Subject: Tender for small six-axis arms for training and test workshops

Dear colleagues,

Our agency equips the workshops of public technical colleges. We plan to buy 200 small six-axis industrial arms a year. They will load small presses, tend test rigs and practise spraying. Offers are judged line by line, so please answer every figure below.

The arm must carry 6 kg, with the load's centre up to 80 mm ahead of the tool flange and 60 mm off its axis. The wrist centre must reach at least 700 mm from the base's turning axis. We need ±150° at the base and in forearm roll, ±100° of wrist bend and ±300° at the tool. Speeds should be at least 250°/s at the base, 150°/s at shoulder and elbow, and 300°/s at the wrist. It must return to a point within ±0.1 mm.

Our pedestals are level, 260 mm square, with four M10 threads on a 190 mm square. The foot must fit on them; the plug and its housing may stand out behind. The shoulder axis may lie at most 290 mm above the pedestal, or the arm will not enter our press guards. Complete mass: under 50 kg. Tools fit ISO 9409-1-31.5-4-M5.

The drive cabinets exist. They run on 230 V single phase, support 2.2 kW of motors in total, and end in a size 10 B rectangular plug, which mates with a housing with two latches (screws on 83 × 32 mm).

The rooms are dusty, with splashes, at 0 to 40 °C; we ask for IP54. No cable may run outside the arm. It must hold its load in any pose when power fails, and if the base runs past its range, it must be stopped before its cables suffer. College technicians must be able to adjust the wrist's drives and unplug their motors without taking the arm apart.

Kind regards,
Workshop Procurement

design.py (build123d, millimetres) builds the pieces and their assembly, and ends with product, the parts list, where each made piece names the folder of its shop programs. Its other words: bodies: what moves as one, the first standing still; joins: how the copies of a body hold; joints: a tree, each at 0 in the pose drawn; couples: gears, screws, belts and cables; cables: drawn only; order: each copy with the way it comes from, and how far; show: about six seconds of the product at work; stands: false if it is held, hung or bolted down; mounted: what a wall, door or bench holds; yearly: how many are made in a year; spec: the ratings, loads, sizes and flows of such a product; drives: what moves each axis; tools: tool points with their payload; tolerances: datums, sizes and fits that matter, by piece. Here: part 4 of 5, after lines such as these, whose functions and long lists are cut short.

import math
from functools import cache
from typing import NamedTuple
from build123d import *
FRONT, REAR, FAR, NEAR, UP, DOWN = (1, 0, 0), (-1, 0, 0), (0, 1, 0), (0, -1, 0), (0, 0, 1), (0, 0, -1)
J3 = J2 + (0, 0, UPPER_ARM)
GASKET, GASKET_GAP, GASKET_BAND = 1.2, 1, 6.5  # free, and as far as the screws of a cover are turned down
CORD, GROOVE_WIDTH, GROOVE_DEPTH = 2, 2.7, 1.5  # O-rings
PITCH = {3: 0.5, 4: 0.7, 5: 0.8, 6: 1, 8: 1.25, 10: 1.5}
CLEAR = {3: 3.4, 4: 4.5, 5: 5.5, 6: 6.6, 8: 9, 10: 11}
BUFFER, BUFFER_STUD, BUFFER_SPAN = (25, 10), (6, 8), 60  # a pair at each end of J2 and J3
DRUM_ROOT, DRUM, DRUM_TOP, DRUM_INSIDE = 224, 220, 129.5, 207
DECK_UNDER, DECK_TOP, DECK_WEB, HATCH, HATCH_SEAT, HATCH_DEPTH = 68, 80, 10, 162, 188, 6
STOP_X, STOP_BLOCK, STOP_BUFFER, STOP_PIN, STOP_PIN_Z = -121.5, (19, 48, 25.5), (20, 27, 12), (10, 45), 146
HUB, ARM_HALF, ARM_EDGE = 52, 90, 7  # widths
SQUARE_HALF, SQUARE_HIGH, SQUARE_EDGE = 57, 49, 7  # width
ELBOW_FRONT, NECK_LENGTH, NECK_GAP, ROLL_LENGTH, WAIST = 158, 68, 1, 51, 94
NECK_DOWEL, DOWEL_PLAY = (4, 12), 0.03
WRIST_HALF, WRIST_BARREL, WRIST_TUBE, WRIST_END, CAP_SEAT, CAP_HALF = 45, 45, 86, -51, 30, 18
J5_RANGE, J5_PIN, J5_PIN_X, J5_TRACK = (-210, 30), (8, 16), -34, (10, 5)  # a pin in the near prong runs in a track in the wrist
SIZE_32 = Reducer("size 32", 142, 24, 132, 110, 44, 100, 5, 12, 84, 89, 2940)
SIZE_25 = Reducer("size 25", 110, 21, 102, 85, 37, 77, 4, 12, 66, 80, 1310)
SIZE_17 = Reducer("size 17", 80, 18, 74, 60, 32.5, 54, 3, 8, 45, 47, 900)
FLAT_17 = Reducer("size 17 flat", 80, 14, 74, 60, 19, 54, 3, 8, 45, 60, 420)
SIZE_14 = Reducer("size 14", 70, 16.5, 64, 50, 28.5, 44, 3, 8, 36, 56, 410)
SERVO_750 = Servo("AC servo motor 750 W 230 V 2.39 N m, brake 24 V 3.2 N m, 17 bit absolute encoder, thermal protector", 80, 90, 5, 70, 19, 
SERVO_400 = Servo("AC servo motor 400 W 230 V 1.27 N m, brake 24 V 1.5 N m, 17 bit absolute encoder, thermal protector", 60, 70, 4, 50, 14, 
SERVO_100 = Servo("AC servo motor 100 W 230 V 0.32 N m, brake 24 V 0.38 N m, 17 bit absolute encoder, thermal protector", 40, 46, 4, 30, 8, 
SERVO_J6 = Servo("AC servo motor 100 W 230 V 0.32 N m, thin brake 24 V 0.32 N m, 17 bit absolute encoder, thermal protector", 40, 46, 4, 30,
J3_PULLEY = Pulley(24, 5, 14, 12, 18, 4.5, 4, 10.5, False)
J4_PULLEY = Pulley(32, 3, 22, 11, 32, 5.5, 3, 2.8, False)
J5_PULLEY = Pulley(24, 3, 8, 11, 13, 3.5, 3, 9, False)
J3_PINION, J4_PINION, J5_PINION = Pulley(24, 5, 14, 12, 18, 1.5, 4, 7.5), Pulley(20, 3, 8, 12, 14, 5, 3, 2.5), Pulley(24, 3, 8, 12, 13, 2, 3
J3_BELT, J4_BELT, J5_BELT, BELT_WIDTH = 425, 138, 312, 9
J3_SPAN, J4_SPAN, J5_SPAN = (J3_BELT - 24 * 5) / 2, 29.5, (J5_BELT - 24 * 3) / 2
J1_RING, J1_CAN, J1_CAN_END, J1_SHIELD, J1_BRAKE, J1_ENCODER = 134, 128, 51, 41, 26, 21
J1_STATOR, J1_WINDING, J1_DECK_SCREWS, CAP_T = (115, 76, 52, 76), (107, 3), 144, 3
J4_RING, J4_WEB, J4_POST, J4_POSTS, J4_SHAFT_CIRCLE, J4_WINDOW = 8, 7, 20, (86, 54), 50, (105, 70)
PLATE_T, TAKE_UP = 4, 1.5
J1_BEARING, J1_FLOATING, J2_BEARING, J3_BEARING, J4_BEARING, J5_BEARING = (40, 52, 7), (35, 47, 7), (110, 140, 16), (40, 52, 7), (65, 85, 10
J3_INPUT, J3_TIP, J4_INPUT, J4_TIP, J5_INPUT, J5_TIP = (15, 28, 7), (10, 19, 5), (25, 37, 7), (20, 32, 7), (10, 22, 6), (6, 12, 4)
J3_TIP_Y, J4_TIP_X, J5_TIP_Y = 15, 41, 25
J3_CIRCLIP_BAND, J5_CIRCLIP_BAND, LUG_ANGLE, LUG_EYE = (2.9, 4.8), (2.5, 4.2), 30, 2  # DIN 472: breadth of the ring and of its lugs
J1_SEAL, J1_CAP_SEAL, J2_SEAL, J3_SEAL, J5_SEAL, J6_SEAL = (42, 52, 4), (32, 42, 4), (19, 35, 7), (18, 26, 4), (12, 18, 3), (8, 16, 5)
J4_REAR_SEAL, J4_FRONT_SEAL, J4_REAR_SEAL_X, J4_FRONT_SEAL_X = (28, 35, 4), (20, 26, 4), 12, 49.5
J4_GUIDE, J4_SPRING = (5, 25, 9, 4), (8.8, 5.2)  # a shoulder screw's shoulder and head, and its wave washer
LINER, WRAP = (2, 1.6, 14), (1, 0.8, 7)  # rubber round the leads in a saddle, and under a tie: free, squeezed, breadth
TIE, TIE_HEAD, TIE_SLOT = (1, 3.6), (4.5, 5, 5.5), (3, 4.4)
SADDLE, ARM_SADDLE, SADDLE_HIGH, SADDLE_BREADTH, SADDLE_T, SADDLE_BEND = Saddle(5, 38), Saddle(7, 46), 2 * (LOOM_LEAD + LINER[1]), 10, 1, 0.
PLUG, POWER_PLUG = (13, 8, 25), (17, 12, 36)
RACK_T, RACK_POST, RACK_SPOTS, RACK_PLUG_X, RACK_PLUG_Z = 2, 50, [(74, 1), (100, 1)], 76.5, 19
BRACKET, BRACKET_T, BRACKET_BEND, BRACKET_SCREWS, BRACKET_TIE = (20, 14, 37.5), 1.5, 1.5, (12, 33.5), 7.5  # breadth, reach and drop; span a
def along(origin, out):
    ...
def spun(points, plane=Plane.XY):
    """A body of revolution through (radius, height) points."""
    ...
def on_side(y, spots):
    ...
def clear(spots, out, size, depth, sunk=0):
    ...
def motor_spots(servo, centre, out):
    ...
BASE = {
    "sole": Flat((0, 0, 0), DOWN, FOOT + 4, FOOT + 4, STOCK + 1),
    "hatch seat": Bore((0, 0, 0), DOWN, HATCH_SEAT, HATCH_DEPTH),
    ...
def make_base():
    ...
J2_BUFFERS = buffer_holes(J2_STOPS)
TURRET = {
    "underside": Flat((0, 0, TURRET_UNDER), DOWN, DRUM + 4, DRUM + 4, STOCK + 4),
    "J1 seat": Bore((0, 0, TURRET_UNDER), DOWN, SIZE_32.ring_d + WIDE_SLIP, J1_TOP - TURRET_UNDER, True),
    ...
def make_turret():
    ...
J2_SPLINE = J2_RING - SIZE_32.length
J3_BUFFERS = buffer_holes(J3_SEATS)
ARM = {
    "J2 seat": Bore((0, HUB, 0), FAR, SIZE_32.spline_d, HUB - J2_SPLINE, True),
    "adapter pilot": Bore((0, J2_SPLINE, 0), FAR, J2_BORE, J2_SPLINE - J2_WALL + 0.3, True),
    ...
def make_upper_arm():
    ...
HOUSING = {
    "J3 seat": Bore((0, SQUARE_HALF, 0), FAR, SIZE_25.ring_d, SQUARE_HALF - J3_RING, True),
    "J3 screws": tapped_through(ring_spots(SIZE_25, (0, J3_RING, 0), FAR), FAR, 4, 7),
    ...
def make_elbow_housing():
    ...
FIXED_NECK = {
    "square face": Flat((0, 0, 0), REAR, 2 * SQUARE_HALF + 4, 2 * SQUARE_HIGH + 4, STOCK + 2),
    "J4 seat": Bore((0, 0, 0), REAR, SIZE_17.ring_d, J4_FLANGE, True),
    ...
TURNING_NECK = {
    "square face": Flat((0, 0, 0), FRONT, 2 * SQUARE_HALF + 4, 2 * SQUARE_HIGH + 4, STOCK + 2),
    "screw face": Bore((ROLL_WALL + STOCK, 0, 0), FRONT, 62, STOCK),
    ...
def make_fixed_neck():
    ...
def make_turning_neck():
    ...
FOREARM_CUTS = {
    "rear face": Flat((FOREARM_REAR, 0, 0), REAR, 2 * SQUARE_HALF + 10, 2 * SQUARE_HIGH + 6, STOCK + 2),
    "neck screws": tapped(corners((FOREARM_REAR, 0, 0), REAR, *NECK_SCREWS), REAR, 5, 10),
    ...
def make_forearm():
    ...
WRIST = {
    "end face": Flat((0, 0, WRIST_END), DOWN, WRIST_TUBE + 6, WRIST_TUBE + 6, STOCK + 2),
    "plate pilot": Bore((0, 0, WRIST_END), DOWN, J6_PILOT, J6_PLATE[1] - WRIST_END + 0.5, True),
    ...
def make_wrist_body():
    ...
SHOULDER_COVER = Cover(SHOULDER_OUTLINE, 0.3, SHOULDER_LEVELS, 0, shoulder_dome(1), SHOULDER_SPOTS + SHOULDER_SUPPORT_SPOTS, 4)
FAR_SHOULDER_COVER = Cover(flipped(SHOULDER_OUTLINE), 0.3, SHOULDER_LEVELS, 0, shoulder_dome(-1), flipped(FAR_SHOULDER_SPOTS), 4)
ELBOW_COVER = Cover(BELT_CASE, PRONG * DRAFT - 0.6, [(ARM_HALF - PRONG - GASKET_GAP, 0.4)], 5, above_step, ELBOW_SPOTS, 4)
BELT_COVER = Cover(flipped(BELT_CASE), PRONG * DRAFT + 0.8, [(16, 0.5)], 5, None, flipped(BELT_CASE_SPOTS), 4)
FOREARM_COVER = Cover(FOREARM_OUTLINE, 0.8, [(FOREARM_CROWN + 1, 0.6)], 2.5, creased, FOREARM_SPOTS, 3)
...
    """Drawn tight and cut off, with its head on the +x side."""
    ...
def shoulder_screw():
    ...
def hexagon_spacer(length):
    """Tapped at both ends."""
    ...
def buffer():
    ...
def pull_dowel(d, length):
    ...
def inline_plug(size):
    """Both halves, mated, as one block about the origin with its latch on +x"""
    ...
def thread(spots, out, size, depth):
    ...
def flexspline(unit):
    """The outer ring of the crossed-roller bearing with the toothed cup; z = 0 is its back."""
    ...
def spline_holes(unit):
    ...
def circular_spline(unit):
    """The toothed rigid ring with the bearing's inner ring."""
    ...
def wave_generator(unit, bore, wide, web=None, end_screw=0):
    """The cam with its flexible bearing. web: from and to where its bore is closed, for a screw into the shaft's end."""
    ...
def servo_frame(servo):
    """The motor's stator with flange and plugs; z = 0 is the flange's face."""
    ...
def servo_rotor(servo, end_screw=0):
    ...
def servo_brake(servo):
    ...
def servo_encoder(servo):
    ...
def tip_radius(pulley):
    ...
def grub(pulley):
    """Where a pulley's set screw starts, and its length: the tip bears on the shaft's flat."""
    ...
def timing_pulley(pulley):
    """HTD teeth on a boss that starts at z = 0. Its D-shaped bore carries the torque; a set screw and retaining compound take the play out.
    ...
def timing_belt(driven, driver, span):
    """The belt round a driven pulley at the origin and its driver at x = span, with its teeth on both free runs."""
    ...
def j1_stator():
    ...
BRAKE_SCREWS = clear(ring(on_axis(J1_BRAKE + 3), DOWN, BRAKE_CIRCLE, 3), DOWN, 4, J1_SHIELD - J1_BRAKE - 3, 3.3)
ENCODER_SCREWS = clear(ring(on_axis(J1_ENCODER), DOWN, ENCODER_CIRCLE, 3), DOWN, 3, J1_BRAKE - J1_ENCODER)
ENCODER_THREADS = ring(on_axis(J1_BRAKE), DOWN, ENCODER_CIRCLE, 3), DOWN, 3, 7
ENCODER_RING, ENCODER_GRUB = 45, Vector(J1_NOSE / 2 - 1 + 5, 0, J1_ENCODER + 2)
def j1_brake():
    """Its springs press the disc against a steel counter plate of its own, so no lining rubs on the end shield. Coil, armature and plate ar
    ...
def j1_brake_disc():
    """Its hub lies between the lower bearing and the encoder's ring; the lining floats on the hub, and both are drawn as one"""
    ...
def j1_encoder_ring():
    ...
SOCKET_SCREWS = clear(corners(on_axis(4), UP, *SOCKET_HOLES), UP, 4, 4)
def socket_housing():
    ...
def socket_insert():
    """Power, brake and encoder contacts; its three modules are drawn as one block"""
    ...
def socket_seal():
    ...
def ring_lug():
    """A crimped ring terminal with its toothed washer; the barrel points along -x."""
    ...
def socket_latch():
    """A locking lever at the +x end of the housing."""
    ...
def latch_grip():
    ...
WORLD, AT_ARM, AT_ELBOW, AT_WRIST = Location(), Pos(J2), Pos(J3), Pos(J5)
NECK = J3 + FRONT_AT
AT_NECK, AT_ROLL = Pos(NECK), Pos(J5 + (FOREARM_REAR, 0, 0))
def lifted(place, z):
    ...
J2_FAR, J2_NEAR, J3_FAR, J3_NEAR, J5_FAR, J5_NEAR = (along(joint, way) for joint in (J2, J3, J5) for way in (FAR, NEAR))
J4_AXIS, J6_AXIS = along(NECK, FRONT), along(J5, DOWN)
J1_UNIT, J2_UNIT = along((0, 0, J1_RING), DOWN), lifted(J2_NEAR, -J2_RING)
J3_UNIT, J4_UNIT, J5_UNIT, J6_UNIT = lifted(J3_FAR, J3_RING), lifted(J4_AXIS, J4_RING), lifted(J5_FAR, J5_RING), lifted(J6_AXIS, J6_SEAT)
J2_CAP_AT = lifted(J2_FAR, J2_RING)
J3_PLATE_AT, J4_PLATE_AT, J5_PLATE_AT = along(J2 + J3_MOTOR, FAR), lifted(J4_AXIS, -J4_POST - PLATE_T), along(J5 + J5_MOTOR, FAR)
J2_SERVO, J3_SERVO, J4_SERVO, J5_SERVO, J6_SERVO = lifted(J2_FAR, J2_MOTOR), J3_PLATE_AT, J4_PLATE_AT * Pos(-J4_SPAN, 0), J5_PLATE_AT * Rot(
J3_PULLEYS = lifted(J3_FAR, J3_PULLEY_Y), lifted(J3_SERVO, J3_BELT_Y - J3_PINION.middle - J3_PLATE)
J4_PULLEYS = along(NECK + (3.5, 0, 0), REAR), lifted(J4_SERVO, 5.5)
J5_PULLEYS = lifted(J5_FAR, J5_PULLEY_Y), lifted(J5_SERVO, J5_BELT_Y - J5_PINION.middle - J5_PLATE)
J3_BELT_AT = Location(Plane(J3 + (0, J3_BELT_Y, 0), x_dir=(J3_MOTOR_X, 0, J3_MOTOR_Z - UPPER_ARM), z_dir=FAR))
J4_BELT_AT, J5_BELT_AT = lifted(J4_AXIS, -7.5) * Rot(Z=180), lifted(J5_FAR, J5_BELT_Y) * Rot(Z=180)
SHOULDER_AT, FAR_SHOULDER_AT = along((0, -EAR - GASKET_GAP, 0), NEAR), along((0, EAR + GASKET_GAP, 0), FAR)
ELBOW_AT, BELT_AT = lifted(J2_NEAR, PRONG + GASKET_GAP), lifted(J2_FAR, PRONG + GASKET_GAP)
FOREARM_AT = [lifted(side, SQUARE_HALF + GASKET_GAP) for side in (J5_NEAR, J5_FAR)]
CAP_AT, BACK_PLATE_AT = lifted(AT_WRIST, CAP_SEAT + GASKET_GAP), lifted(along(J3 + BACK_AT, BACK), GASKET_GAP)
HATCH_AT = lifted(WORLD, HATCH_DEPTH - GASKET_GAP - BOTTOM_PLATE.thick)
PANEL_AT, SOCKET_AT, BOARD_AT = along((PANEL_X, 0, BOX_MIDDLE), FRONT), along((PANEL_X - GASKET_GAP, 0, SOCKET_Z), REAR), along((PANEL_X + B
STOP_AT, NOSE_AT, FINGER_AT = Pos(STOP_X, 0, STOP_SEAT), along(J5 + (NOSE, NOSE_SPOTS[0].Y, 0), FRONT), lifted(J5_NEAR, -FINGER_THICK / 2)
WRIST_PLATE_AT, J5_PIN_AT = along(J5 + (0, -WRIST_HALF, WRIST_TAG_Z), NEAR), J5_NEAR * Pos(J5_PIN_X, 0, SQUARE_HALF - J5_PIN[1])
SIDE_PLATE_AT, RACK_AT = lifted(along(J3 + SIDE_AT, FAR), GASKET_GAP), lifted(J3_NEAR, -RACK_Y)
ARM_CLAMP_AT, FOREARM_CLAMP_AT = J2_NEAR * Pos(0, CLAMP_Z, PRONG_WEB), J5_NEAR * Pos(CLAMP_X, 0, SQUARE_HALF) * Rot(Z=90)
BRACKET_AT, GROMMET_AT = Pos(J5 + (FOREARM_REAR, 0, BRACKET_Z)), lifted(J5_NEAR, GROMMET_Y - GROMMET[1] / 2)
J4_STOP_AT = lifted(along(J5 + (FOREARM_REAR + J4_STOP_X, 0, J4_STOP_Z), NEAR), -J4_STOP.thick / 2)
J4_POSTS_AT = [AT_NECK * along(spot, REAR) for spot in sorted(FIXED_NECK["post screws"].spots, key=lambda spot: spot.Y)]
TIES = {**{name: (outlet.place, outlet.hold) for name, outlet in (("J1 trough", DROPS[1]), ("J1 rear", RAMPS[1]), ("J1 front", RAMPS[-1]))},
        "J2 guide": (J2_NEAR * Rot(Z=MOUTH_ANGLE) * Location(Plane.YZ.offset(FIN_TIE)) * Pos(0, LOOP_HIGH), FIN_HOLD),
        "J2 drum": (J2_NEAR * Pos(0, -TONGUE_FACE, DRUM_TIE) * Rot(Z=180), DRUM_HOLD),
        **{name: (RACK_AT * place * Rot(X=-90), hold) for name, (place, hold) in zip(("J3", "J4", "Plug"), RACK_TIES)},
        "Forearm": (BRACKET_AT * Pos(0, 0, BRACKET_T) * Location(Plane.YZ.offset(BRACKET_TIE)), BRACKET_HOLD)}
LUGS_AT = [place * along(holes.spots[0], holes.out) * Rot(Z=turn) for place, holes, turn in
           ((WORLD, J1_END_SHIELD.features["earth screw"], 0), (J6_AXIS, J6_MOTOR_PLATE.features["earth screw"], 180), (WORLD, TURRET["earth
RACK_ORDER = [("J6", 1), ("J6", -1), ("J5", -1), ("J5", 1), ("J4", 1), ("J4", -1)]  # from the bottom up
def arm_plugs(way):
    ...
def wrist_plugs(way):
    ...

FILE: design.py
SQUEEZE = (GASKET - GASKET_GAP) / 2


def under(place):
    return lifted(place, -GASKET + SQUEEZE)


def in_groove(place, groove):
    return place * lifted(along(groove.at, groove.out), -GROOVE_DEPTH / 2)


def at_holes(place, holes, rise=0.0):
    return [place * lifted(along(spot, holes.out), rise) for spot in holes.spots]


class Screws(NamedTuple):
    places: list
    size: int
    length: int
    kind: str = "ISO4762"

    @property
    def part(self):
        return set_screw(self.size, self.length) if self.kind == "ISO4026" else screw(self.kind, self.size, self.length)


def through(place, holes, length, rise=0.0, kind="ISO4762"):
    """Screws whose heads bear on the start of clearance holes, or stand rise above tapped ones."""
    size = holes.d if holes.kind == "tapped" else next(size for size, d in CLEAR.items() if d == holes.d)
    return Screws(at_holes(place, holes, rise), size, length, kind)


def on_cover(place, cover):
    return through(place, cover.features["screws"], {4: 16, 3: 12}[cover.screw])


def on_servo(place, servo, length):
    return through(place, clear(motor_spots(servo, on_axis(-servo.flange), DOWN), DOWN, servo.screw, servo.flange), length)


def in_pulley(place, pulley):
    return Screws([place * along(grub(pulley)[0], FRONT)], pulley.screw, grub(pulley)[1], "ISO4026")


def on_seats(place, buffers):
    return [at_holes(place, holes)[0] for holes in buffers.values()]


def on_clamp(place, saddle, length):
    return Screws([place * Pos(way * saddle.span / 2, 0, SADDLE_T) for way in (1, -1)], 3, length, "ISO7380")


# Every screw and set screw goes in with medium thread lock, which also seals the holes that are tapped through.
# Those through reducers, hubs, shafts, the stop block and the J4 stop are of grade 12.9. The necks' faces and the output faces of J3 to J6 get flange sealant.
# So do the flanges of the J2 motor adapter and the J5 input housing, in a closed bead inside their screws: each shuts a grease room.
SCREWS = {
    "Floor bolt": through(WORLD, BASE["floor bolts"], BASE["floor bolts"].depth + 2, 2),  # the part in the floor is left off
    "Stop screw": through(STOP_AT, STOP.features["screws"], 20),
    "Bottom plate screw": through(WORLD, BASE["hatch screws"], 8, GASKET_GAP + BOTTOM_PLATE.thick, "ISO7380"),
    "Connector plate screw": through(WORLD, BASE["box screws"], 12, GASKET_GAP + PANEL_T, "ISO7380"),
    "Socket screw": through(SOCKET_AT, SOCKET_SCREWS, 10),
    "Board screw": Screws([BOARD_AT * Pos(spot.X, 0, BOARD_T) for spot in POST_SPOTS], 3, 8, "ISO7380"),
    "J1 deck screw": through(WORLD, BASE["drive screws"], 25),
    "J1 spline screw": through(WORLD, J1_HOUSING.features["spline screws"], 16),
    "J1 retainer screw": through(WORLD, J1_HOUSING.features["retainer screws"], 8, J1_NIP + J1_RETAINER[2], "ISO7380"),
    "J1 shield screw": through(WORLD, J1_END_SHIELD.features["screws"], 16),
    "Earth screw": through(WORLD, J1_END_SHIELD.features["earth screw"], 8, 1.2),
    "J1 brake screw": through(WORLD, BRAKE_SCREWS, 20),
    "J1 encoder screw": through(WORLD, ENCODER_SCREWS, 10),
    "J1 encoder set screw": Screws([along(ENCODER_GRUB, FRONT)], 3, 5, "ISO4026"),
    "J1 ring screw": through(WORLD, TURRET["J1 screws"], 35, CAP_T + SIZE_32.ring_t),
    "J1 trough screw": through(WORLD, J1_HOUSING.features["trough screws"], 8, PRINT_FOOT, "ISO7380"),
    "J1 guide screw": through(WORLD, TURRET["guide screws"], 8, PRINT_FOOT, "ISO7380"),
    "J2 ring screw": through(WORLD, TURRET["J2 screws"], 35, CAP_T + SIZE_32.ring_t),

    "J2 support screw": through(J2_NEAR, J2_SUPPORT_RING.features["screws"], 12),
    "J2 guide screw": through(J2_NEAR, J2_SUPPORT_RING.features["guide screws"], 8, PRINT_FOOT, "ISO7380"),
    "Turret earth screw": through(WORLD, TURRET["earth screw"], 8, 1.2),
    "Shoulder cover screw": on_cover(SHOULDER_AT, SHOULDER_COVER),
    "Far shoulder cover screw": on_cover(FAR_SHOULDER_AT, FAR_SHOULDER_COVER),
    "J2 spline screw": through(J2_FAR, J2_MOTOR_ADAPTER.features["spline screws"], 30),
    "J2 motor screw": on_servo(J2_SERVO, SERVO_750, 16),
    "J2 drum screw": through(J2_FAR, J2_MOTOR_ADAPTER.features["drum screws"], 8, PRINT_FOOT),
    "J2 shaft screw with thread lock": Screws([lifted(J2_SERVO, SERVO_750.shaft_length + 4)], 6, 16),
    "J3 spline screw": through(J3_FAR, J3_OUTPUT_HUB.features["spline screws"], 20),
    "J3 hub screw with thread lock": through(J3_FAR, J3_OUTPUT_HUB.features["flange screws"], 10),
    "J3 motor screw": on_servo(J3_SERVO, SERVO_400, 12),
    "J3 plate screw": through(AT_ARM, ARM["plate screws"], 12, PLATE_T),
    "J3 support screw": through(J3_NEAR, J3_SUPPORT_SPIGOT.features["screws"], 12),
    "J3 pulley set screw": in_pulley(J3_PULLEYS[0], J3_PULLEY),
    "J3 motor set screw": in_pulley(J3_PULLEYS[1], J3_PINION),
    "Arm clamp screw": on_clamp(ARM_CLAMP_AT, ARM_SADDLE, 5),
    "Elbow cover screw": on_cover(ELBOW_AT, ELBOW_COVER),
    "Belt cover screw": on_cover(BELT_AT, BELT_COVER),
    "J3 ring screw": through(AT_ELBOW, HOUSING["J3 screws"], 30, SIZE_25.ring_t),
    "Back cover screw": through(AT_ELBOW, HOUSING["back screws"], 8, GASKET_GAP + BACK_PLATE.thick, "ISO7380"),
    "Side cover screw": through(AT_ELBOW, HOUSING["side screws"], 8, GASKET_GAP + SIDE_PLATE.thick, "ISO7380"),
    "Rack post screw": through(AT_ELBOW, HOUSING["rack screws"], 12, kind="ISO7380"),
    "Rack screw": Screws([RACK_AT * Pos(*spot, RACK_T) for spot in RACK_SPOTS], 3, 8, "ISO7380"),
    "Fixed neck screw": through(AT_NECK, FIXED_NECK["screws"], 30),
    "J4 ring screw": through(AT_NECK, FIXED_NECK["J4 screws"], 25, SIZE_17.ring_t),
    "J4 plate screw": Screws([lifted(place, J4_POST + PLATE_T) for place in J4_POSTS_AT[2:]], 4, 30),
    "J4 motor screw": on_servo(J4_SERVO, SERVO_100, 10),
    "J4 pulley set screw": in_pulley(J4_PULLEYS[0], J4_PULLEY),
    "J4 motor set screw": in_pulley(J4_PULLEYS[1], J4_PINION),
    "J4 spline screw": through(J4_AXIS, J4_SHAFT.features["spline screws"], 25),
    "J4 shaft screw": through(AT_ROLL, TURNING_NECK["shaft screws"], 16),
    "Turning neck screw": through(AT_ROLL, TURNING_NECK["screws"], 20),
    "J4 stop screw": through(J4_STOP_AT, J4_STOP.features["screws"], 20),
    "J5 spline screw": through(J5_FAR, J5_INPUT_HOUSING.features["screws"], 14),
    "J5 motor screw": on_servo(J5_SERVO, SERVO_100, 10),
    "J5 plate screw": through(AT_WRIST, FOREARM_CUTS["plate screws"], 12, PLATE_T),
    "J5 support screw": through(J5_NEAR, J5_SUPPORT_SPIGOT.features["screws"], 8),
    "J5 pulley set screw": in_pulley(J5_PULLEYS[0], J5_PULLEY),
    "J5 motor set screw": in_pulley(J5_PULLEYS[1], J5_PINION),
    "Forearm clamp screw": on_clamp(FOREARM_CLAMP_AT, SADDLE, 5),
    "Tie bracket screw": through(AT_WRIST, FOREARM_CUTS["bracket screws"], 8, BRACKET_T, "ISO7380"),
    "Forearm cover screw": on_cover(FOREARM_AT[0], FOREARM_COVER),
    "Far forearm cover screw": on_cover(FOREARM_AT[1], FOREARM_COVER),
    "J5 marker screw": through(NOSE_AT, NOSE_MARK.features["screws"], 14),
    "J5 ring screw": through(AT_WRIST, WRIST["J5 screws"], 20, FLAT_17.ring_t),
    "Wrist cap screw": on_cover(CAP_AT, WRIST_CAP),
    "J6 plate screw": through(J6_AXIS, J6_MOTOR_PLATE.features["screws"], 12),
    "J6 earth screw": through(J6_AXIS, J6_MOTOR_PLATE.features["earth screw"], 6, 1.2),
    "J6 motor screw": on_servo(J6_SERVO, SERVO_J6, 10),
    "J6 ring screw": through(J6_AXIS, J6_MOTOR_PLATE.features["ring screws"], 25, SIZE_14.ring_t),
    "J6 marker screw": through(FINGER_AT, FLANGE_MARK.features["screw"], 30),
    "J6 shaft screw with thread lock": Screws([lifted(J6_SERVO, SERVO_J6.shaft_length + 2)], 3, 8),
    "Flange screw": through(J6_AXIS, TOOL_FLANGE.features["screws"], 10),
}
O_RINGS = {
    "J1 spline O-ring": (WORLD, J1_HOUSING.features["groove"]),
    "J1 cap O-ring": (WORLD, J1_CAP.features["groove"]),
    "J2 spline O-ring": (AT_ARM, ARM["J2 groove"]),
    "J2 cap O-ring": (J2_CAP_AT, CAP_GROOVE),
    "J3 O-ring": (AT_ELBOW, HOUSING["J3 groove"]),
    "J5 O-ring": (AT_WRIST, WRIST["J5 groove"]),
    "J6 O-ring": (J6_AXIS, J6_MOTOR_PLATE.features["groove"]),
}
J2_SEAT, J3_SEAT, J5_SEAT = lifted(J2_NEAR, HUB - J2_BEARING[2]), lifted(J3_NEAR, SQUARE_HALF - J3_BEARING[2]), lifted(J5_NEAR, WRIST_HALF - J5_BEARING[2])
J4_SEAT = lifted(J4_AXIS, NECK_LENGTH - J4_BEARING[2])
# The bearings of the fast shafts: each one's place and sizes
FAST = {"J1 shaft": (lifted(WORLD, J1_WALL), J1_BEARING), "J1 floating": (lifted(WORLD, J1_LOW), J1_FLOATING),
        "J3 input": (lifted(J3_FAR, J3_INPUT_Y), J3_INPUT), "J3 tip": (lifted(J3_FAR, J3_TIP_Y), J3_TIP),
        "J4 input": (lifted(J4_UNIT, -4), J4_INPUT), "J4 tip": (lifted(J4_AXIS, J4_TIP_X), J4_TIP),
        "J5 input": (lifted(J5_FAR, J5_INPUT_Y), J5_INPUT), "J5 tip": (lifted(J5_FAR, J5_TIP_Y), J5_TIP)}

if __name__ == "__main__":

    def fitted(name):
        return [(place, SCREWS[name].part) for place in SCREWS[name].places]

    def seated(name):
        return in_groove(*O_RINGS[name])

    def running(name, outer):
        return FAST[name][0] * race(FAST[name][1], outer)

    def tied(name, part):
        return TIES[name][0] * part(TIES[name][1])

    ring_of = {name: o_ring(groove.d) for name, (_, groove) in O_RINGS.items()}
    forearm_cover, forearm_gasket = make_forearm_cover(), make_forearm_gasket()
    pad, washer, post, spacer, pin = buffer(), spun([(5.25, 0), (10, 0), (10, 2), (5.25, 2)]), blind_standoff(BOARD_POST), tube(8, J4_SPRING[1], 0, J4_POST), dowel(*NECK_DOWEL)
    lug, pillar, latch, grip = ring_lug(), hexagon_spacer(RACK_POST), socket_latch(), latch_grip()
    power_plug, motor_plug, encoder_plug = inline_plug(POWER_PLUG), inline_plug(PLUG), inline_plug(PLUG)
    guide_screw, guide_spring = shoulder_screw(), tube(*J4_SPRING, J4_POST + PLATE_T, J4_GUIDE[1] + 0.2)
    assembly = Compound(children=[
        WORLD * make_base(),  # Base-1
        *[place * washer for place in at_holes(WORLD, BASE["floor bolts"])],  # Floor washer
        WORLD * seam_seal(),  # J1 seam seal-1
        STOP_AT * make_stop_block(),  # Stop block-1
        lifted(STOP_AT, STOP_FOOT) * make_j1_buffer(),  # J1 buffer-1
        HATCH_AT * make_bottom_plate(),  # Bottom plate-1
        lifted(WORLD, HATCH_DEPTH - GASKET + SQUEEZE) * make_hatch_gasket(),  # Hatch gasket-1
        FOREARM_CLAMP_AT * make_cable_clamp(),  # Cable clamp-1
        ARM_CLAMP_AT * make_arm_cable_clamp(),  # Arm cable clamp-1
        ARM_CLAMP_AT * liner(ARM_SADDLE),  # Arm clamp pad-1
        FOREARM_CLAMP_AT * clamp_pad(),  # Forearm clamp pad-1
        WORLD * make_j1_cable_trough(),  # J1 cable trough-1
        Rot(Z=IDLER_ANGLE) * make_j1_idler_ring(),  # J1 idler ring-1
        WORLD * make_j1_cable_guide(),  # J1 cable guide-1
        J2_NEAR * make_j2_cable_guide(),  # J2 cable guide-1
        J2_NEAR * make_j2_cable_drum(),  # J2 cable drum-1
        RACK_AT * make_plug_rack(),  # Plug rack-1
        *[along(J3 + spot, FAR) * pillar for spot in on_side(RACK_Y, RACK_SPOTS)],  # Rack post
        BRACKET_AT * make_forearm_tie_bracket(),  # Forearm tie bracket-1
        GROMMET_AT * make_wrist_grommet(),  # Wrist grommet-1
        tied("J1 trough", wrap),  # J1 trough wrap-1
        tied("J1 trough", cable_tie),  # J1 trough tie-1
        tied("J1 rear", wrap),  # J1 rear wrap-1
        tied("J1 rear", cable_tie),  # J1 rear tie-1
        tied("J1 front", wrap),  # J1 front wrap-1
        tied("J1 front", cable_tie),  # J1 front tie-1
        tied("J2 guide", wrap),  # J2 guide wrap-1
        tied("J2 guide", cable_tie),  # J2 guide tie-1
        tied("J2 drum", wrap),  # J2 drum wrap-1
        tied("J2 drum", cable_tie),  # J2 drum tie-1
        tied("J3", wrap),  # J3 wrap-1
        tied("J3", cable_tie),  # J3 tie-1
        tied("J4", wrap),  # J4 wrap-1
        tied("J4", cable_tie),  # J4 tie-1
        tied("Forearm", wrap),  # Forearm wrap-1
        tied("Forearm", cable_tie),  # Forearm tie-1
        tied("Plug", cable_tie),  # Plug tie-1
        *[place * power_plug for place in arm_plugs(1)],  # Power plug
        *[place * motor_plug for place in wrist_plugs(1)],  # Motor plug
        *[place * encoder_plug for place in wrist_plugs(-1) + arm_plugs(-1)],  # Encoder plug
        PANEL_AT * make_connector_plate(),  # Connector plate-1
        lifted(PANEL_AT, CONNECTOR_PLATE.thick - SQUEEZE) * make_box_gasket(),  # Box gasket-1
        SOCKET_AT * socket_housing(),  # Connector housing-1
        under(SOCKET_AT) * socket_seal(),  # Connector seal-1
        SOCKET_AT * socket_insert(),  # Connector insert-1
        *[SOCKET_AT * Rot(Z=turn) * latch for turn in (0, 180)],  # Connector latch
        *[SOCKET_AT * Rot(Z=turn) * grip for turn in (0, 180)],  # Connector grip
        *[PANEL_AT * Pos(spot.X, spot.Y) * post for spot in POST_SPOTS],  # Board standoff
        BOARD_AT * make_battery_board(),  # Battery board-1
        WORLD * make_j1_motor_housing(),  # J1 motor housing-1
        WORLD * make_j1_end_shield(),  # J1 end shield-1
        WORLD * make_j1_hollow_shaft(),  # J1 hollow shaft-1
        WORLD * j1_stator(),  # J1 motor stator-1
        WORLD * tube(*J1_ROTOR),  # J1 motor rotor-1
        running("J1 shaft", False),  # J1 shaft bearing inner ring-1
        running("J1 shaft", True),  # J1 shaft bearing outer ring-1
        running("J1 floating", False),  # J1 floating bearing inner ring-1
        running("J1 floating", True),  # J1 floating bearing outer ring-1
        WORLD * tube(*J1_SPRING[:2], J1_LOW - J1_SPRING[2], J1_LOW + 0.2),  # J1 wave spring-1
        lifted(WORLD, J1_WALL - J1_RETAINER[2]) * make_j1_bearing_retainer(),  # J1 bearing retainer-1
        WORLD * make_j1_seal_sleeve(),  # J1 seal sleeve-1
        lifted(WORLD, J1_SEAL_Z) * lip_seal(J1_SEAL),  # J1 shaft seal-1
        along(on_axis(J1_CAP_BOSS[1] + J1_CAP_SEAL[2]), DOWN) * lip_seal(J1_CAP_SEAL, J1_LAND),  # J1 cap seal-1
        WORLD * retaining_ring(J1_CIRCLIP),  # J1 retaining ring-1
        *[place * lug for place in LUGS_AT],  # Earth lug
        WORLD * j1_brake(),  # J1 brake-1
        WORLD * j1_brake_disc(),  # J1 brake disc-1
        WORLD * turned(Turned(J1_ENCODER, [(64, J1_BRAKE)], [(46, J1_BRAKE)], {"screws": ENCODER_SCREWS})),  # J1 encoder-1
        WORLD * j1_encoder_ring(),  # J1 encoder ring-1
        J1_UNIT * flexspline(SIZE_32),  # J1 flexspline-1
        J1_UNIT * circular_spline(SIZE_32),  # J1 circular spline-1
        J1_UNIT * wave_generator(SIZE_32, J1_NOSE, J1_CAM[1] - J1_CAM[0]),  # J1 wave generator-1

        WORLD * make_j1_reducer_cap(),  # J1 reducer cap-1
        WORLD * make_turret(),  # Turret-1
        along((DRUM / 2 - TURRET["stop pin"].depth, 0, STOP_PIN_Z), FRONT) * make_stop_pin(),  # Stop pin-1
        *[place * pad for place in on_seats(WORLD, J2_BUFFERS)],  # J2 buffer
        J2_UNIT * flexspline(SIZE_32),  # J2 flexspline-1
        J2_UNIT * circular_spline(SIZE_32),  # J2 circular spline-1
        J2_UNIT * wave_generator(SIZE_32, SERVO_750.shaft, 18, (23, 27), 6),  # J2 wave generator-1
        J2_CAP_AT * make_j2_reducer_cap(),  # J2 reducer cap-1
        J2_CAP_AT * blanking_plug(),  # J2 cap plug-1
        J2_NEAR * make_j2_support(),  # J2 support-1
        J2_SEAT * race(J2_BEARING, False),  # J2 support bearing inner ring-1
        J2_SEAT * race(J2_BEARING, True),  # J2 support bearing outer ring-1
        SHOULDER_AT * make_shoulder_cover(),  # Shoulder cover-1
        under(SHOULDER_AT) * make_shoulder_gasket(),  # Shoulder gasket-1
        FAR_SHOULDER_AT * make_far_shoulder_cover(),  # Far shoulder cover-1
        under(FAR_SHOULDER_AT) * make_far_shoulder_gasket(),  # Far shoulder gasket-1
        AT_ARM * make_upper_arm(),  # Upper arm-1
        *[place * pad for place in on_seats(AT_ARM, J3_BUFFERS)],  # J3 buffer
        J2_FAR * make_j2_motor_adapter(),  # J2 motor adapter-1
        lifted(J2_FAR, J2_SPLINE - 0.5 - J2_SEAL[2]) * lip_seal(J2_SEAL),  # J2 shaft seal-1
        J2_SERVO * Rot(Z=180) * servo_frame(SERVO_750),  # J2 motor stator-1
        J2_SERVO * servo_rotor(SERVO_750, 6),  # J2 motor rotor-1
        J2_SERVO * servo_brake(SERVO_750),  # J2 brake-1
        J2_SERVO * servo_encoder(SERVO_750),  # J2 encoder-1
        J3_PLATE_AT * make_j3_motor_plate(),  # J3 motor plate-1
        J3_SERVO * servo_frame(SERVO_400),  # J3 motor stator-1
        J3_SERVO * servo_rotor(SERVO_400),  # J3 motor rotor-1
        J3_SERVO * servo_brake(SERVO_400),  # J3 brake-1
        J3_SERVO * servo_encoder(SERVO_400),  # J3 encoder-1
        J3_PULLEYS[0] * timing_pulley(J3_PULLEY),  # J3 pulley-1
        J3_PULLEYS[1] * timing_pulley(J3_PINION),  # J3 motor pulley-1
        J3_BELT_AT * timing_belt(J3_PULLEY, J3_PINION, J3_SPAN),  # J3 belt-1
        J3_FAR * make_j3_hub(),  # J3 hub-1
        J3_FAR * make_j3_input_shaft(),  # J3 input shaft-1
        running("J3 input", False),  # J3 input bearing inner ring-1
        running("J3 input", True),  # J3 input bearing outer ring-1
        J3_FAR * bore_ring(J3_CIRCLIP, *J3_CIRCLIP_BAND),  # J3 retaining ring-1
        running("J3 tip", False),  # J3 tip bearing inner ring-1
        running("J3 tip", True),  # J3 tip bearing outer ring-1
        lifted(J3_NEAR, -J3_SEAL_Y) * lip_seal(J3_SEAL),  # J3 shaft seal-1
        J3_UNIT * flexspline(SIZE_25),  # J3 flexspline-1
        J3_UNIT * circular_spline(SIZE_25),  # J3 circular spline-1
        J3_UNIT * wave_generator(SIZE_25, J3_PULLEY.bore, 13),  # J3 wave generator-1
        J3_NEAR * make_j3_support(),  # J3 support-1
        J3_SEAT * race(J3_BEARING, False),  # J3 support bearing inner ring-1
        J3_SEAT * race(J3_BEARING, True),  # J3 support bearing outer ring-1
        ELBOW_AT * make_elbow_cover(),  # Elbow cover-1
        under(ELBOW_AT) * make_elbow_gasket(),  # Elbow gasket-1
        BELT_AT * make_belt_cover(),  # Belt cover-1
        under(BELT_AT) * make_belt_gasket(),  # Belt gasket-1
        AT_ELBOW * make_elbow_housing(),  # Elbow housing-1
        BACK_PLATE_AT * make_back_cover(),  # Back cover-1
        under(BACK_PLATE_AT) * make_back_gasket(),  # Back gasket-1
        SIDE_PLATE_AT * make_side_cover(),  # Side cover-1
        under(SIDE_PLATE_AT) * make_side_gasket(),  # Side gasket-1
        AT_NECK * make_fixed_neck(),  # Fixed neck-1
        *[place * pin for place in at_holes(AT_ELBOW, HOUSING["neck dowels"], -6.5)],  # Elbow dowel
        J4_UNIT * flexspline(SIZE_17),  # J4 flexspline-1
        J4_UNIT * circular_spline(SIZE_17),  # J4 circular spline-1
        J4_UNIT * wave_generator(SIZE_17, J4_PULLEY.bore, 10),  # J4 wave generator-1
        running("J4 input", False),  # J4 input bearing inner ring-1
        running("J4 input", True),  # J4 input bearing outer ring-1
        running("J4 tip", False),  # J4 tip bearing inner ring-1
        running("J4 tip", True),  # J4 tip bearing outer ring-1
        lifted(J4_AXIS, J4_REAR_SEAL_X) * lip_seal(J4_REAR_SEAL),  # J4 rear seal-1
        along(NECK + (J4_FRONT_SEAL_X + J4_FRONT_SEAL[2], 0, 0), REAR) * lip_seal(J4_FRONT_SEAL, J4_FRONT_LAND),  # J4 front seal-1
        *[place * spacer for place in J4_POSTS_AT],  # J4 plate spacer
        *[lifted(place, J4_GUIDE[1]) * guide_screw for place in J4_POSTS_AT[:2]],  # J4 shoulder screw
        *[place * guide_spring for place in J4_POSTS_AT[:2]],  # J4 wave washer
        J4_PLATE_AT * make_j4_motor_plate(),  # J4 motor plate-1
        J4_SERVO * servo_frame(SERVO_100),  # J4 motor stator-1
        J4_SERVO * servo_rotor(SERVO_100),  # J4 motor rotor-1
        J4_SERVO * servo_brake(SERVO_100),  # J4 brake-1
        J4_SERVO * servo_encoder(SERVO_100),  # J4 encoder-1
        J4_PULLEYS[0] * timing_pulley(J4_PULLEY),  # J4 pulley-1
        J4_PULLEYS[1] * timing_pulley(J4_PINION),  # J4 motor pulley-1
        J4_BELT_AT * timing_belt(J4_PULLEY, J4_PINION, J4_SPAN),  # J4 belt-1
        J4_AXIS * make_j4_hollow_shaft(),  # J4 hollow shaft-1
        J4_AXIS * make_j4_cable_sleeve(),  # J4 cable sleeve-1
        J4_SEAT * race(J4_BEARING, False),  # J4 support bearing inner ring-1
        J4_SEAT * race(J4_BEARING, True),  # J4 support bearing outer ring-1
        AT_ROLL * make_turning_neck(),  # Turning neck-1
        J4_STOP_AT * make_j4_stop(),  # J4 stop-1
        AT_WRIST * make_forearm(),  # Forearm-1
        *[place * pin for place in at_holes(AT_WRIST, FOREARM_CUTS["neck dowels"], -6.5)],  # Forearm dowel
        *[place * forearm_cover for place in FOREARM_AT],  # Forearm cover
        *[under(place) * forearm_gasket for place in FOREARM_AT],  # Forearm gasket
        NOSE_AT * make_j5_marker(),  # J5 marker-1
        J5_PIN_AT * pull_dowel(*J5_PIN),  # J5 stop pin-1
        J5_PLATE_AT * make_j5_motor_plate(),  # J5 motor plate-1
        J5_SERVO * servo_frame(SERVO_100),  # J5 motor stator-1
        J5_SERVO * servo_rotor(SERVO_100),  # J5 motor rotor-1
        J5_SERVO * servo_brake(SERVO_100),  # J5 brake-1
        J5_SERVO * servo_encoder(SERVO_100),  # J5 encoder-1
        J5_PULLEYS[0] * timing_pulley(J5_PULLEY),  # J5 pulley-1
        J5_PULLEYS[1] * timing_pulley(J5_PINION),  # J5 motor pulley-1
        J5_BELT_AT * timing_belt(J5_PULLEY, J5_PINION, J5_SPAN),  # J5 belt-1
        J5_FAR * make_j5_input_housing(),  # J5 input housing-1
        J5_FAR * make_j5_input_shaft(),  # J5 input shaft-1
        running("J5 input", False),  # J5 input bearing inner ring-1
        running("J5 input", True),  # J5 input bearing outer ring-1
        J5_FAR * bore_ring(J5_CIRCLIP, *J5_CIRCLIP_BAND),  # J5 retaining ring-1
        running("J5 tip", False),  # J5 tip bearing inner ring-1
        running("J5 tip", True),  # J5 tip bearing outer ring-1
        lifted(J5_NEAR, -J5_SEAL_Y) * lip_seal(J5_SEAL),  # J5 shaft seal-1
        J5_UNIT * flexspline(FLAT_17),  # J5 flexspline-1
        J5_UNIT * circular_spline(FLAT_17),  # J5 circular spline-1
        J5_UNIT * wave_generator(FLAT_17, J5_CAM, 9),  # J5 wave generator-1
        J5_NEAR * make_j5_support(),  # J5 support-1
        J5_SEAT * race(J5_BEARING, False),  # J5 support bearing inner ring-1
        J5_SEAT * race(J5_BEARING, True),  # J5 support bearing outer ring-1
        AT_WRIST * make_wrist_body(),  # Wrist body-1
        WRIST_PLATE_AT * make_wrist_plate(),  # Wrist plate-1
        CAP_AT * make_wrist_cap(),  # Wrist cap-1
        under(CAP_AT) * make_cap_gasket(),  # Cap gasket-1
        J6_AXIS * make_j6_motor_plate(),  # J6 motor plate-1
        lifted(J6_AXIS, J6_SEAT - J6_SEAL[2]) * lip_seal(J6_SEAL),  # J6 shaft seal-1
        J6_SERVO * servo_frame(SERVO_J6),  # J6 motor stator-1
        J6_SERVO * servo_rotor(SERVO_J6, 3),  # J6 motor rotor-1
        J6_SERVO * servo_brake(SERVO_J6),  # J6 brake-1
        J6_SERVO * servo_encoder(SERVO_J6),  # J6 encoder-1
        J6_UNIT * flexspline(SIZE_14),  # J6 flexspline-1
        J6_UNIT * circular_spline(SIZE_14),  # J6 circular spline-1
        J6_UNIT * wave_generator(SIZE_14, SERVO_J6.shaft, 20.5, (14, 16), 3),  # J6 wave generator-1
        FINGER_AT * make_j6_marker(),  # J6 marker-1
        J6_AXIS * make_tool_flange(),  # Tool flange-1
        seated("J1 spline O-ring") * ring_of["J1 spline O-ring"],  # J1 spline O-ring-1
        seated("J1 cap O-ring") * ring_of["J1 cap O-ring"],  # J1 cap O-ring-1
        seated("J2 spline O-ring") * ring_of["J2 spline O-ring"],  # J2 spline O-ring-1
        seated("J2 cap O-ring") * ring_of["J2 cap O-ring"],  # J2 cap O-ring-1
        seated("J3 O-ring") * ring_of["J3 O-ring"],  # J3 O-ring-1
        seated("J5 O-ring") * ring_of["J5 O-ring"],  # J5 O-ring-1
        seated("J6 O-ring") * ring_of["J6 O-ring"],  # J6 O-ring-1
        *[place * part for place, part in fitted("Floor bolt")],  # Floor bolt
        *[place * part for place, part in fitted("Stop screw")],  # Stop screw
        *[place * part for place, part in fitted("Bottom plate screw")],  # Bottom plate screw
        *[place * part for place, part in fitted("Connector plate screw")],  # Connector plate screw
        *[place * part for place, part in fitted("Socket screw")],  # Socket screw
        *[place * part for place, part in fitted("Board screw")],  # Board screw
        *[place * part for place, part in fitted("J1 deck screw")],  # J1 deck screw
        *[place * part for place, part in fitted("J1 spline screw")],  # J1 spline screw
        *[place * part for place, part in fitted("J1 retainer screw")],  # J1 retainer screw
        *[place * part for place, part in fitted("J1 shield screw")],  # J1 shield screw
        *[place * part for place, part in fitted("Earth screw")],  # Earth screw
        *[place * part for place, part in fitted("J1 brake screw")],  # J1 brake screw
        *[place * part for place, part in fitted("J1 encoder screw")],  # J1 encoder screw
        *[place * part for place, part in fitted("J1 encoder set screw")],  # J1 encoder set screw
        *[place * part for place, part in fitted("J1 ring screw")],  # J1 ring screw
        *[place * part for place, part in fitted("J1 trough screw")],  # J1 trough screw
        *[place * part for place, part in fitted("J1 guide screw")],  # J1 guide screw
        *[place * part for place, part in fitted("J2 ring screw")],  # J2 ring screw
        *[place * part for place, part in fitted("J2 support screw")],  # J2 support screw
        *[place * part for place, part in fitted("J2 guide screw")],  # J2 guide screw
        *[place * part for place, part in fitted("Turret earth screw")],  # Turret earth screw
        *[place * part for place, part in fitted("Shoulder cover screw")],  # Shoulder cover screw
        *[place * part for place, part in fitted("Far shoulder cover screw")],  # Far shoulder cover screw
        *[place * part for place, part in fitted("J2 spline screw")],  # J2 spline screw
        *[place * part for place, part in fitted("J2 motor screw")],  # J2 motor screw
        *[place * part for place, part in fitted("J2 drum screw")],  # J2 drum screw
        *[place * part for place, part in fitted("J2 shaft screw with thread lock")],  # J2 shaft screw with thread lock
        *[place * part for place, part in fitted("J3 spline screw")],  # J3 spline screw
        *[place * part for place, part in fitted("J3 hub screw with thread lock")],  # J3 hub screw with thread lock
        *[place * part for place, part in fitted("J3 motor screw")],  # J3 motor screw
        *[place * part for place, part in fitted("J3 plate screw")],  # J3 plate screw
        *[place * part for place, part in fitted("J3 support screw")],  # J3 support screw
        *[place * part for place, part in fitted("J3 pulley set screw")],  # J3 pulley set screw
        *[place * part for place, part in fitted("J3 motor set screw")],  # J3 motor set screw
        *[place * part for place, part in fitted("Arm clamp screw")],  # Arm clamp screw
        *[place * part for place, part in fitted("Elbow cover screw")],  # Elbow cover screw
        *[place * part for place, part in fitted("Belt cover screw")],  # Belt cover screw
        *[place * part for place, part in fitted("J3 ring screw")],  # J3 ring screw
        *[place * part for place, part in fitted("Back cover screw")],  # Back cover screw
        *[place * part for place, part in fitted("Side cover screw")],  # Side cover screw
        *[place * part for place, part in fitted("Rack post screw")],  # Rack post screw
        *[place * part for place, part in fitted("Rack screw")],  # Rack screw
        *[place * part for place, part in fitted("Fixed neck screw")],  # Fixed neck screw
        *[place * part for place, part in fitted("J4 ring screw")],  # J4 ring screw
        *[place * part for place, part in fitted("J4 plate screw")],  # J4 plate screw
        *[place * part for place, part in fitted("J4 motor screw")],  # J4 motor screw
        *[place * part for place, part in fitted("J4 pulley set screw")],  # J4 pulley set screw
        *[place * part for place, part in fitted("J4 motor set screw")],  # J4 motor set screw
        *[place * part for place, part in fitted("J4 spline screw")],  # J4 spline screw
        *[place * part for place, part in fitted("J4 shaft screw")],  # J4 shaft screw
        *[place * part for place, part in fitted("Turning neck screw")],  # Turning neck screw
        *[place * part for place, part in fitted("J4 stop screw")],  # J4 stop screw
        *[place * part for place, part in fitted("J5 spline screw")],  # J5 spline screw
        *[place * part for place, part in fitted("J5 motor screw")],  # J5 motor screw
        *[place * part for place, part in fitted("J5 plate screw")],  # J5 plate screw
        *[place * part for place, part in fitted("J5 support screw")],  # J5 support screw
        *[place * part for place, part in fitted("J5 pulley set screw")],  # J5 pulley set screw
        *[place * part for place, part in fitted("J5 motor set screw")],  # J5 motor set screw
        *[place * part for place, part in fitted("Forearm clamp screw")],  # Forearm clamp screw
        *[place * part for place, part in fitted("Tie bracket screw")],  # Tie bracket screw
        *[place * part for place, part in fitted("Forearm cover screw")],  # Forearm cover screw
        *[place * part for place, part in fitted("Far forearm cover screw")],  # Far forearm cover screw
        *[place * part for place, part in fitted("J5 marker screw")],  # J5 marker screw
        *[place * part for place, part in fitted("J5 ring screw")],  # J5 ring screw
        *[place * part for place, part in fitted("Wrist cap screw")],  # Wrist cap screw
        *[place * part for place, part in fitted("J6 plate screw")],  # J6 plate screw
        *[place * part for place, part in fitted("J6 earth screw")],  # J6 earth screw
        *[place * part for place, part in fitted("J6 motor screw")],  # J6 motor screw
        *[place * part for place, part in fitted("J6 ring screw")],  # J6 ring screw
        *[place * part for place, part in fitted("J6 marker screw")],  # J6 marker screw
        *[place * part for place, part in fitted("J6 shaft screw with thread lock")],  # J6 shaft screw with thread lock
        *[place * part for place, part in fitted("Flange screw")],  # Flange screw
    ])

# ---------------------------------------------------------------- Product
ORANGE, BLACK = "#f05a0a paint", "#22262b paint"
# The castings are solution treated and aged to T6 before they are machined; their routes leave that step out
MADE = [
    ("aluminium A356", ORANGE, "Base, Turret, Upper arm, Elbow housing, Forearm, Wrist body, Wrist cap"),
    ("aluminium A356", BLACK, "Fixed neck, Turning neck, Shoulder cover, Far shoulder cover, Elbow cover, Belt cover, Forearm cover"),
    ("aluminium 6061-T6", "aluminium", "J1 motor housing, J1 end shield, J1 reducer cap, J2 reducer cap, J2 motor adapter, J2 support, J3 hub, J3 support, J4 hollow shaft, J5 input housing, J5 support"),
    ("aluminium 6061-T6", "black anodised", "J6 motor plate, J5 marker, J6 marker"),
    ("aluminium 5052-H32", "black anodised", "Wrist plate"),
    ("steel C45", "steel", "J1 hollow shaft, J1 seal sleeve, J3 input shaft, J5 input shaft"),
    ("steel C45", "blackened steel", "Tool flange, Stop block, J4 stop"),
    ("alloy steel 42CrMo4", "blackened steel", "Stop pin"),
    ("acetal (POM)", "white plastic", "J4 cable sleeve"),
    ("PA12", "white plastic", "J1 cable trough, J1 idler ring, J1 cable guide, J2 cable drum, J2 cable guide"),
    ("aluminium 5052-H32", "aluminium", "Bottom plate, Plug rack, Forearm tie bracket"),
    ("aluminium 5052-H32", ORANGE, "Connector plate, Side cover"),
    ("steel DC01", "zinc steel", "Cable clamp, Arm cable clamp, J1 bearing retainer"),
    ("mild steel S235", "zinc steel", "J3 motor plate, J4 motor plate, J5 motor plate"),
    ("steel DC01", BLACK, "Back cover"),
    ("rubber NBR", "black rubber", "Hatch gasket, Box gasket, Shoulder gasket, Far shoulder gasket, Elbow gasket, Belt gasket, Back gasket, Side gasket, Forearm gasket, Cap gasket, J1 buffer, Wrist grommet"),
    ("FR4", "green", "Battery board"),
]
COUNTS = {name: len(group.places) for name, group in SCREWS.items()} | {"Earth lug": 3, "Encoder plug": 6}
COUNTS |= dict.fromkeys(["Floor washer", "J4 plate spacer", "J2 buffer", "J3 buffer", "Motor plug"], 4)
COUNTS |= dict.fromkeys(["Rack post", "Power plug", "J4 shoulder screw", "J4 wave washer"], 2)
COUNTS |= dict.fromkeys(["Connector latch", "Connector grip", "Board standoff", "Elbow dowel", "Forearm dowel", "Forearm cover", "Forearm gasket"], 2)


def copies(names):
    """Every copy of the pieces named; a name with a number stands for that copy."""
    listed = []
    for name in names.split(", "):
        listed += [name] if name[0] == "@" or name[-2] == "-" else [f"{name}-{k + 1}" for k in range(COUNTS.get(name, 1))]
    return listed


def bought(name, material, finish, grams, threads=()):
    return {"bought": name, "material": material, "finish": finish, "grams": round(grams, 1)} | ({"threads": list(threads)} if threads else {})


def reducer(axis, unit, ratio):
    name = f"strain wave reducer {unit.name}, {ratio}:1, with crossed-roller bearing"
    return {f"{axis} flexspline": bought(name, "steel", "steel", 0.44 * unit.grams), f"{axis} circular spline": bought(name, "steel", "steel", 0.4 * unit.grams, thread(*spline_holes(unit))),
            f"{axis} wave generator": bought(name, "steel", "steel", 0.16 * unit.grams)}


def motor(axis, servo, end_screw=0):
    end = thread([on_axis(servo.shaft_length)], UP, end_screw, 2.6 * end_screw) if end_screw else ()
    return {f"{axis} motor stator": bought(servo.name, "steel", "black paint", 0.52 * servo.grams), f"{axis} motor rotor": bought(servo.name, "steel", "steel", 0.22 * servo.grams, end),
            f"{axis} brake": bought(servo.name, "steel", "steel", 0.2 * servo.grams), f"{axis} encoder": bought(servo.name, "PA6", "black plastic", 0.06 * servo.grams)}


def bearing(name, number, sizes, grams=0):
    if not grams:
        return {f"{name} bearing {side} ring": {"bought": f"BEARING {number}"} for side in ("inner", "outer")}
    kind = "sealed ball bearing {}-2RS, {} x {} x {}".format(number, *sizes)
    return {f"{name} bearing {side} ring": bought(kind, "steel", "steel", share * grams) for side, share in (("inner", 0.35), ("outer", 0.65))}


def pulley(wheel, grams):
    spot = Vector(tip_radius(wheel) if wheel.screw_z > wheel.boss else wheel.boss_d / 2, 0, wheel.screw_z)
    return bought(f"timing pulley HTD {wheel.pitch}M, {wheel.teeth} teeth, D-bore {wheel.bore}" + ", flanged" * wheel.flanged, "aluminium", "aluminium", grams, thread([spot], FRONT, wheel.screw, spot.X - wheel.bore / 2 + 1))


def stud(size, length):
    return [{"male": True, "d": size, "pitch": PITCH[size], "from": [0, 0, 0], "to": [0, 0, -length]}]


def belt(length, wheel):
    return bought(f"timing belt HTD {length}-{wheel.pitch}M-{BELT_WIDTH}, {wheel.pitch} mm pitch", "rubber", "black rubber", length * wheel.pitch * 0.007)


J1_MOTOR, J1_HOLD, J1_SENSE = "frameless servo motor 750 W 230 V 2.4 N m, 115 x 24, with thermal protector", "spring-applied ring brake 24 V 3 N m, with steel counter plate", "hollow absolute encoder 20 bit, multi-turn"
CONNECTOR = "heavy-duty connector size 10 B, bulkhead housing with two latches, modular insert 250 V: 8 contacts of 16 A, 12 of 10 A, 25 of 4 A, and earth"
PIECES = {name: {"folder": name.lower().replace(" ", "_"), "material": material, "finish": finish} for material, finish, names in MADE for name in names.split(", ")}
PIECES |= {name: {"bought": f"{group.kind} M{group.size}x{group.length}"} for name, group in SCREWS.items()}
PIECES |= {name: {"bought": f"ORING {groove.d - CORD}x{CORD}"} for name, (_, groove) in O_RINGS.items()}
PIECES |= {
    **reducer("J1", SIZE_32, 80), **reducer("J2", SIZE_32, 120), **reducer("J3", SIZE_25, 100), **reducer("J4", SIZE_17, 50), **reducer("J5", FLAT_17, 80), **reducer("J6", SIZE_14, 50),
    **motor("J2", SERVO_750, 6), **motor("J3", SERVO_400), **motor("J4", SERVO_100), **motor("J5", SERVO_100), **motor("J6", SERVO_J6, 3),
    **bearing("J1 shaft", "6808 C3", J1_BEARING, 33), **bearing("J1 floating", 6807, J1_FLOATING, 29), **bearing("J2 support", 6822, J2_BEARING, 500),
    **bearing("J3 support", 6808, J3_BEARING, 33), **bearing("J3 input", 6902, J3_INPUT, 16), **bearing("J3 tip", 6800, J3_TIP),
    **bearing("J4 support", 6813, J4_BEARING, 128), **bearing("J4 input", 6805, J4_INPUT, 22), **bearing("J4 tip", 6804, J4_TIP, 18),
    **bearing("J5 support", 6805, J5_BEARING, 22), **bearing("J5 input", 6900, J5_INPUT, 9), **bearing("J5 tip", "MR126", J5_TIP, 2),
    "J1 motor stator": bought(J1_MOTOR, "steel", "copper", 830),
    "J1 motor rotor": bought(J1_MOTOR, "steel", "steel", 390),
    "J1 brake": bought(J1_HOLD, "steel", "zinc steel", 420, thread(*ENCODER_THREADS)),
    "J1 brake disc": bought(J1_HOLD, "steel", "steel", 70),
    "J1 encoder": bought(J1_SENSE, "PA6", "black plastic", 16),
    "J1 encoder ring": bought(J1_SENSE, "steel", "steel", 22, thread([Vector(ENCODER_RING / 2, 0, ENCODER_GRUB.Z)], FRONT, 3, (ENCODER_RING - J1_NOSE) / 2 + 1)),
    "J1 wave spring": bought("wave spring washer {} x {} x 0.4 for bearing preload, 3 high when free, 150 N at {}".format(*J1_SPRING), "spring steel", "blackened steel", 1.3) | {"flexible": True},
    "J1 retaining ring": bought(f"circlip DIN 471, {J1_NOSE} x 1.5", "spring steel", "blackened steel", 4) | {"flexible": True},
    "J3 retaining ring": bought(f"circlip DIN 472, {J3_INPUT[1]} x 1.2", "spring steel", "blackened steel", 1.8) | {"flexible": True},
    "J5 retaining ring": bought(f"circlip DIN 472, {J5_INPUT[1]} x 1", "spring steel", "blackened steel", 1.1) | {"flexible": True},
    "J3 pulley": pulley(J3_PULLEY, 30),
    "J3 motor pulley": pulley(J3_PINION, 36),
    "J4 pulley": pulley(J4_PULLEY, 15),
    "J4 motor pulley": pulley(J4_PINION, 9),
    "J5 pulley": pulley(J5_PULLEY, 11),
    "J5 motor pulley": pulley(J5_PINION, 12),
    "J3 belt": belt(J3_BELT, J3_PULLEY),
    "J4 belt": belt(J4_BELT, J4_PULLEY),
    "J5 belt": belt(J5_BELT, J5_PULLEY),
    "J1 seam seal": bought("axial lip seal {1} x {0} x 4".format(*SEAM_SEAL), "rubber", "grey rubber", 7),
    "J2 cap plug": bought(f"blanking plug for a hole of {CAP_PORT} in a wall of {CAP_T}", "rubber", "black rubber", 1),
    "Arm clamp pad": bought(f"self-adhesive rubber strip {LINER[2]} x {LINER[0]}, 60 Shore A", "rubber", "black rubber", 2.6),
    "Forearm clamp pad": bought(f"self-adhesive foam pad {SADDLE.wide - 2:.0f} x {SADDLE_BREADTH} x {SADDLE_HIGH:.0f}", "foam", "black foam", 0.4),
    **{f"{name} wrap": bought(f"self-fusing silicone tape {WRAP[2]} wide, wound on {WRAP[0]} thick", "silicone", "black rubber", 0.5) for name, (_, hold) in TIES.items() if hold.bundle},
    **{f"{name} tie": bought(f"cable tie {TIE[1]} x 200, heat-stabilised nylon, 180 N", "PA6", "black plastic", 0.5) | {"flexible": True} for name in TIES},
    **{name: bought("rotary shaft seal {} x {} x {}".format(*seal) + ", FKM" * (name[1] == "1"), "rubber", "black rubber", grams) for name, seal, grams in (
        ("J1 shaft seal", J1_SEAL, 4), ("J1 cap seal", J1_CAP_SEAL, 3), ("J2 shaft seal", J2_SEAL, 6), ("J3 shaft seal", J3_SEAL, 2),
        ("J4 rear seal", J4_REAR_SEAL, 2), ("J4 front seal", J4_FRONT_SEAL, 1), ("J5 shaft seal", J5_SEAL, 1), ("J6 shaft seal", J6_SEAL, 1))},
    "Power plug": bought("keyed and latched in-line power connector, 6 poles at 5.08, 600 V 15 A, with crimp contacts", "PA6", "black plastic", 12),
    "Motor plug": bought("keyed and latched in-line power connector, 8 poles at 3, 250 V 8.5 A, with crimp contacts", "PA6", "black plastic", 4),
    "Encoder plug": bought("in-line signal connector, latched, keyed against the power plugs, 8 poles at 3, with gilt crimp contacts", "PA6", "grey plastic", 4),
    "Connector housing": bought(CONNECTOR, "aluminium", "#9aa0a6 paint", 80),
    "Connector insert": bought(CONNECTOR, "PC", "#b9b9b2 plastic", 80),
    "Connector seal": bought(CONNECTOR, "rubber", "black rubber", 3),
    "Earth lug": bought("ring terminal M4 for 0.5 to 1.5 mm2, with toothed lock washer", "copper", "tin", 1),

    "Connector latch": bought(CONNECTOR, "stainless steel", "stainless steel", 12),
    "Connector grip": bought(CONNECTOR, "PA6", "#2f7d5a plastic", 3),
    "J4 plate spacer": bought(f"spacer sleeve 8 x {J4_SPRING[1]} x {J4_POST}", "steel", "zinc steel", 4.5),
    "J4 shoulder screw": bought("socket shoulder screw {} x {}, M4 x 8".format(*J4_GUIDE), "steel", "blackened steel", 6, [stud(4, 8)[0] | {"from": [0, 0, -J4_GUIDE[1]], "to": [0, 0, -J4_GUIDE[1] - 8]}]),
    "J4 wave washer": bought("wave spring washer {} x {} x 0.4, 1.6 high when free, 100 N at 1".format(*J4_SPRING), "spring steel", "blackened steel", 0.1) | {"flexible": True},
    "Rack post": bought(f"hexagon standoff M3 x {RACK_POST}, tapped at both ends", "aluminium", "aluminium", 3.2, thread([ORIGIN], DOWN, 3, STANDOFF_THREAD) + thread([on_axis(RACK_POST)], UP, 3, STANDOFF_THREAD)),
    "Floor bolt": bought("floor bolt M10 x 35, socket cap, 12.9, drawn down to the floor's face", "steel", "blackened steel", 33),
    "Floor washer": {"bought": "ISO7089 M10"},
    **dict.fromkeys(["J2 buffer", "J3 buffer"], bought("polyurethane buffer {} x {}, 90 Shore A, on a steel plate with stud M{} x {}".format(*BUFFER, *BUFFER_STUD), "rubber", "#e0641e plastic", 13, stud(*BUFFER_STUD))),
    "Board standoff": bought(f"blind self-clinching standoff M3 x {BOARD_POST}", "steel", "zinc steel", 2.2, thread([on_axis(BOARD_POST)], UP, 3, STANDOFF_THREAD)),
    "J5 stop pin": bought("parallel pin with a thread to draw it by, ISO 8735, {} m6 x {}".format(*J5_PIN), "steel", "steel", 5),
    "Elbow dowel": {"bought": "ISO2338 {}x{}".format(*NECK_DOWEL)},
    "Forearm dowel": {"bought": "ISO2338 {}x{}".format(*NECK_DOWEL)},
}

RACKED = ", ".join(f"{'Motor' if way > 0 else 'Encoder'} plug-{int(axis[1]) - 3}" for axis, way in RACK_ORDER)
BODIES = {
    "base": "Base",
    "turret": "Turret, Stop pin, J2 buffer, J2 cable guide, J2 guide screw, J2 guide wrap, J2 guide tie, Earth lug-3, Turret earth screw, J1 rear wrap, J1 rear tie, J1 front wrap, J1 front tie, "
              "J1 flexspline, J1 reducer cap, J1 cap seal, J1 cap O-ring, J1 cable guide, J1 guide screw, J1 ring screw, J2 flexspline, J2 reducer cap, J2 cap O-ring, J2 cap plug, J2 ring screw, J2 support, "
              "J2 support screw, J2 support bearing inner ring, Shoulder cover, Shoulder gasket, Shoulder cover screw, Far shoulder cover, Far shoulder gasket, Far shoulder cover screw",
    "upper arm": "Upper arm, J3 buffer, J2 circular spline, J2 spline O-ring, J2 spline screw, J2 motor adapter, J2 shaft seal, J2 motor stator, J2 brake, J2 encoder, J2 motor screw, J2 support bearing outer ring, "
                 "J3 motor plate, J3 plate screw, J3 motor stator, J3 brake, J3 encoder, J3 motor screw, J3 belt, J3 hub, J3 hub screw with thread lock, J3 spline screw, J3 circular spline, J3 input bearing outer ring, J3 retaining ring, J3 shaft seal, "
                 "J3 support, J3 support screw, J3 support bearing inner ring, Elbow cover, Elbow gasket, Elbow cover screw, Belt cover, Belt gasket, Belt cover screw, "
                 "J2 cable drum, J2 drum screw, J2 drum wrap, J2 drum tie, Arm cable clamp, Arm clamp pad, Arm clamp screw, Power plug, Encoder plug-5, Encoder plug-6",
    "elbow": "Elbow housing, J3 flexspline, J3 O-ring, J3 ring screw, J3 support bearing outer ring, Back cover, Back gasket, Back cover screw, Fixed neck, Elbow dowel, Fixed neck screw, J4 flexspline, "
             "J4 ring screw, J4 plate spacer, J4 motor plate, J4 plate screw, J4 motor stator, J4 brake, J4 encoder, J4 motor screw, J4 belt, J4 support bearing outer ring, J4 input bearing outer ring, J3 tip bearing outer ring, "
             "J4 rear seal, J4 shoulder screw, J4 wave washer, Side cover, Side gasket, Side cover screw, Plug rack, Rack post, Rack screw, Rack post screw, J3 wrap, J3 tie, J4 wrap, J4 tie, Plug tie, " + RACKED,
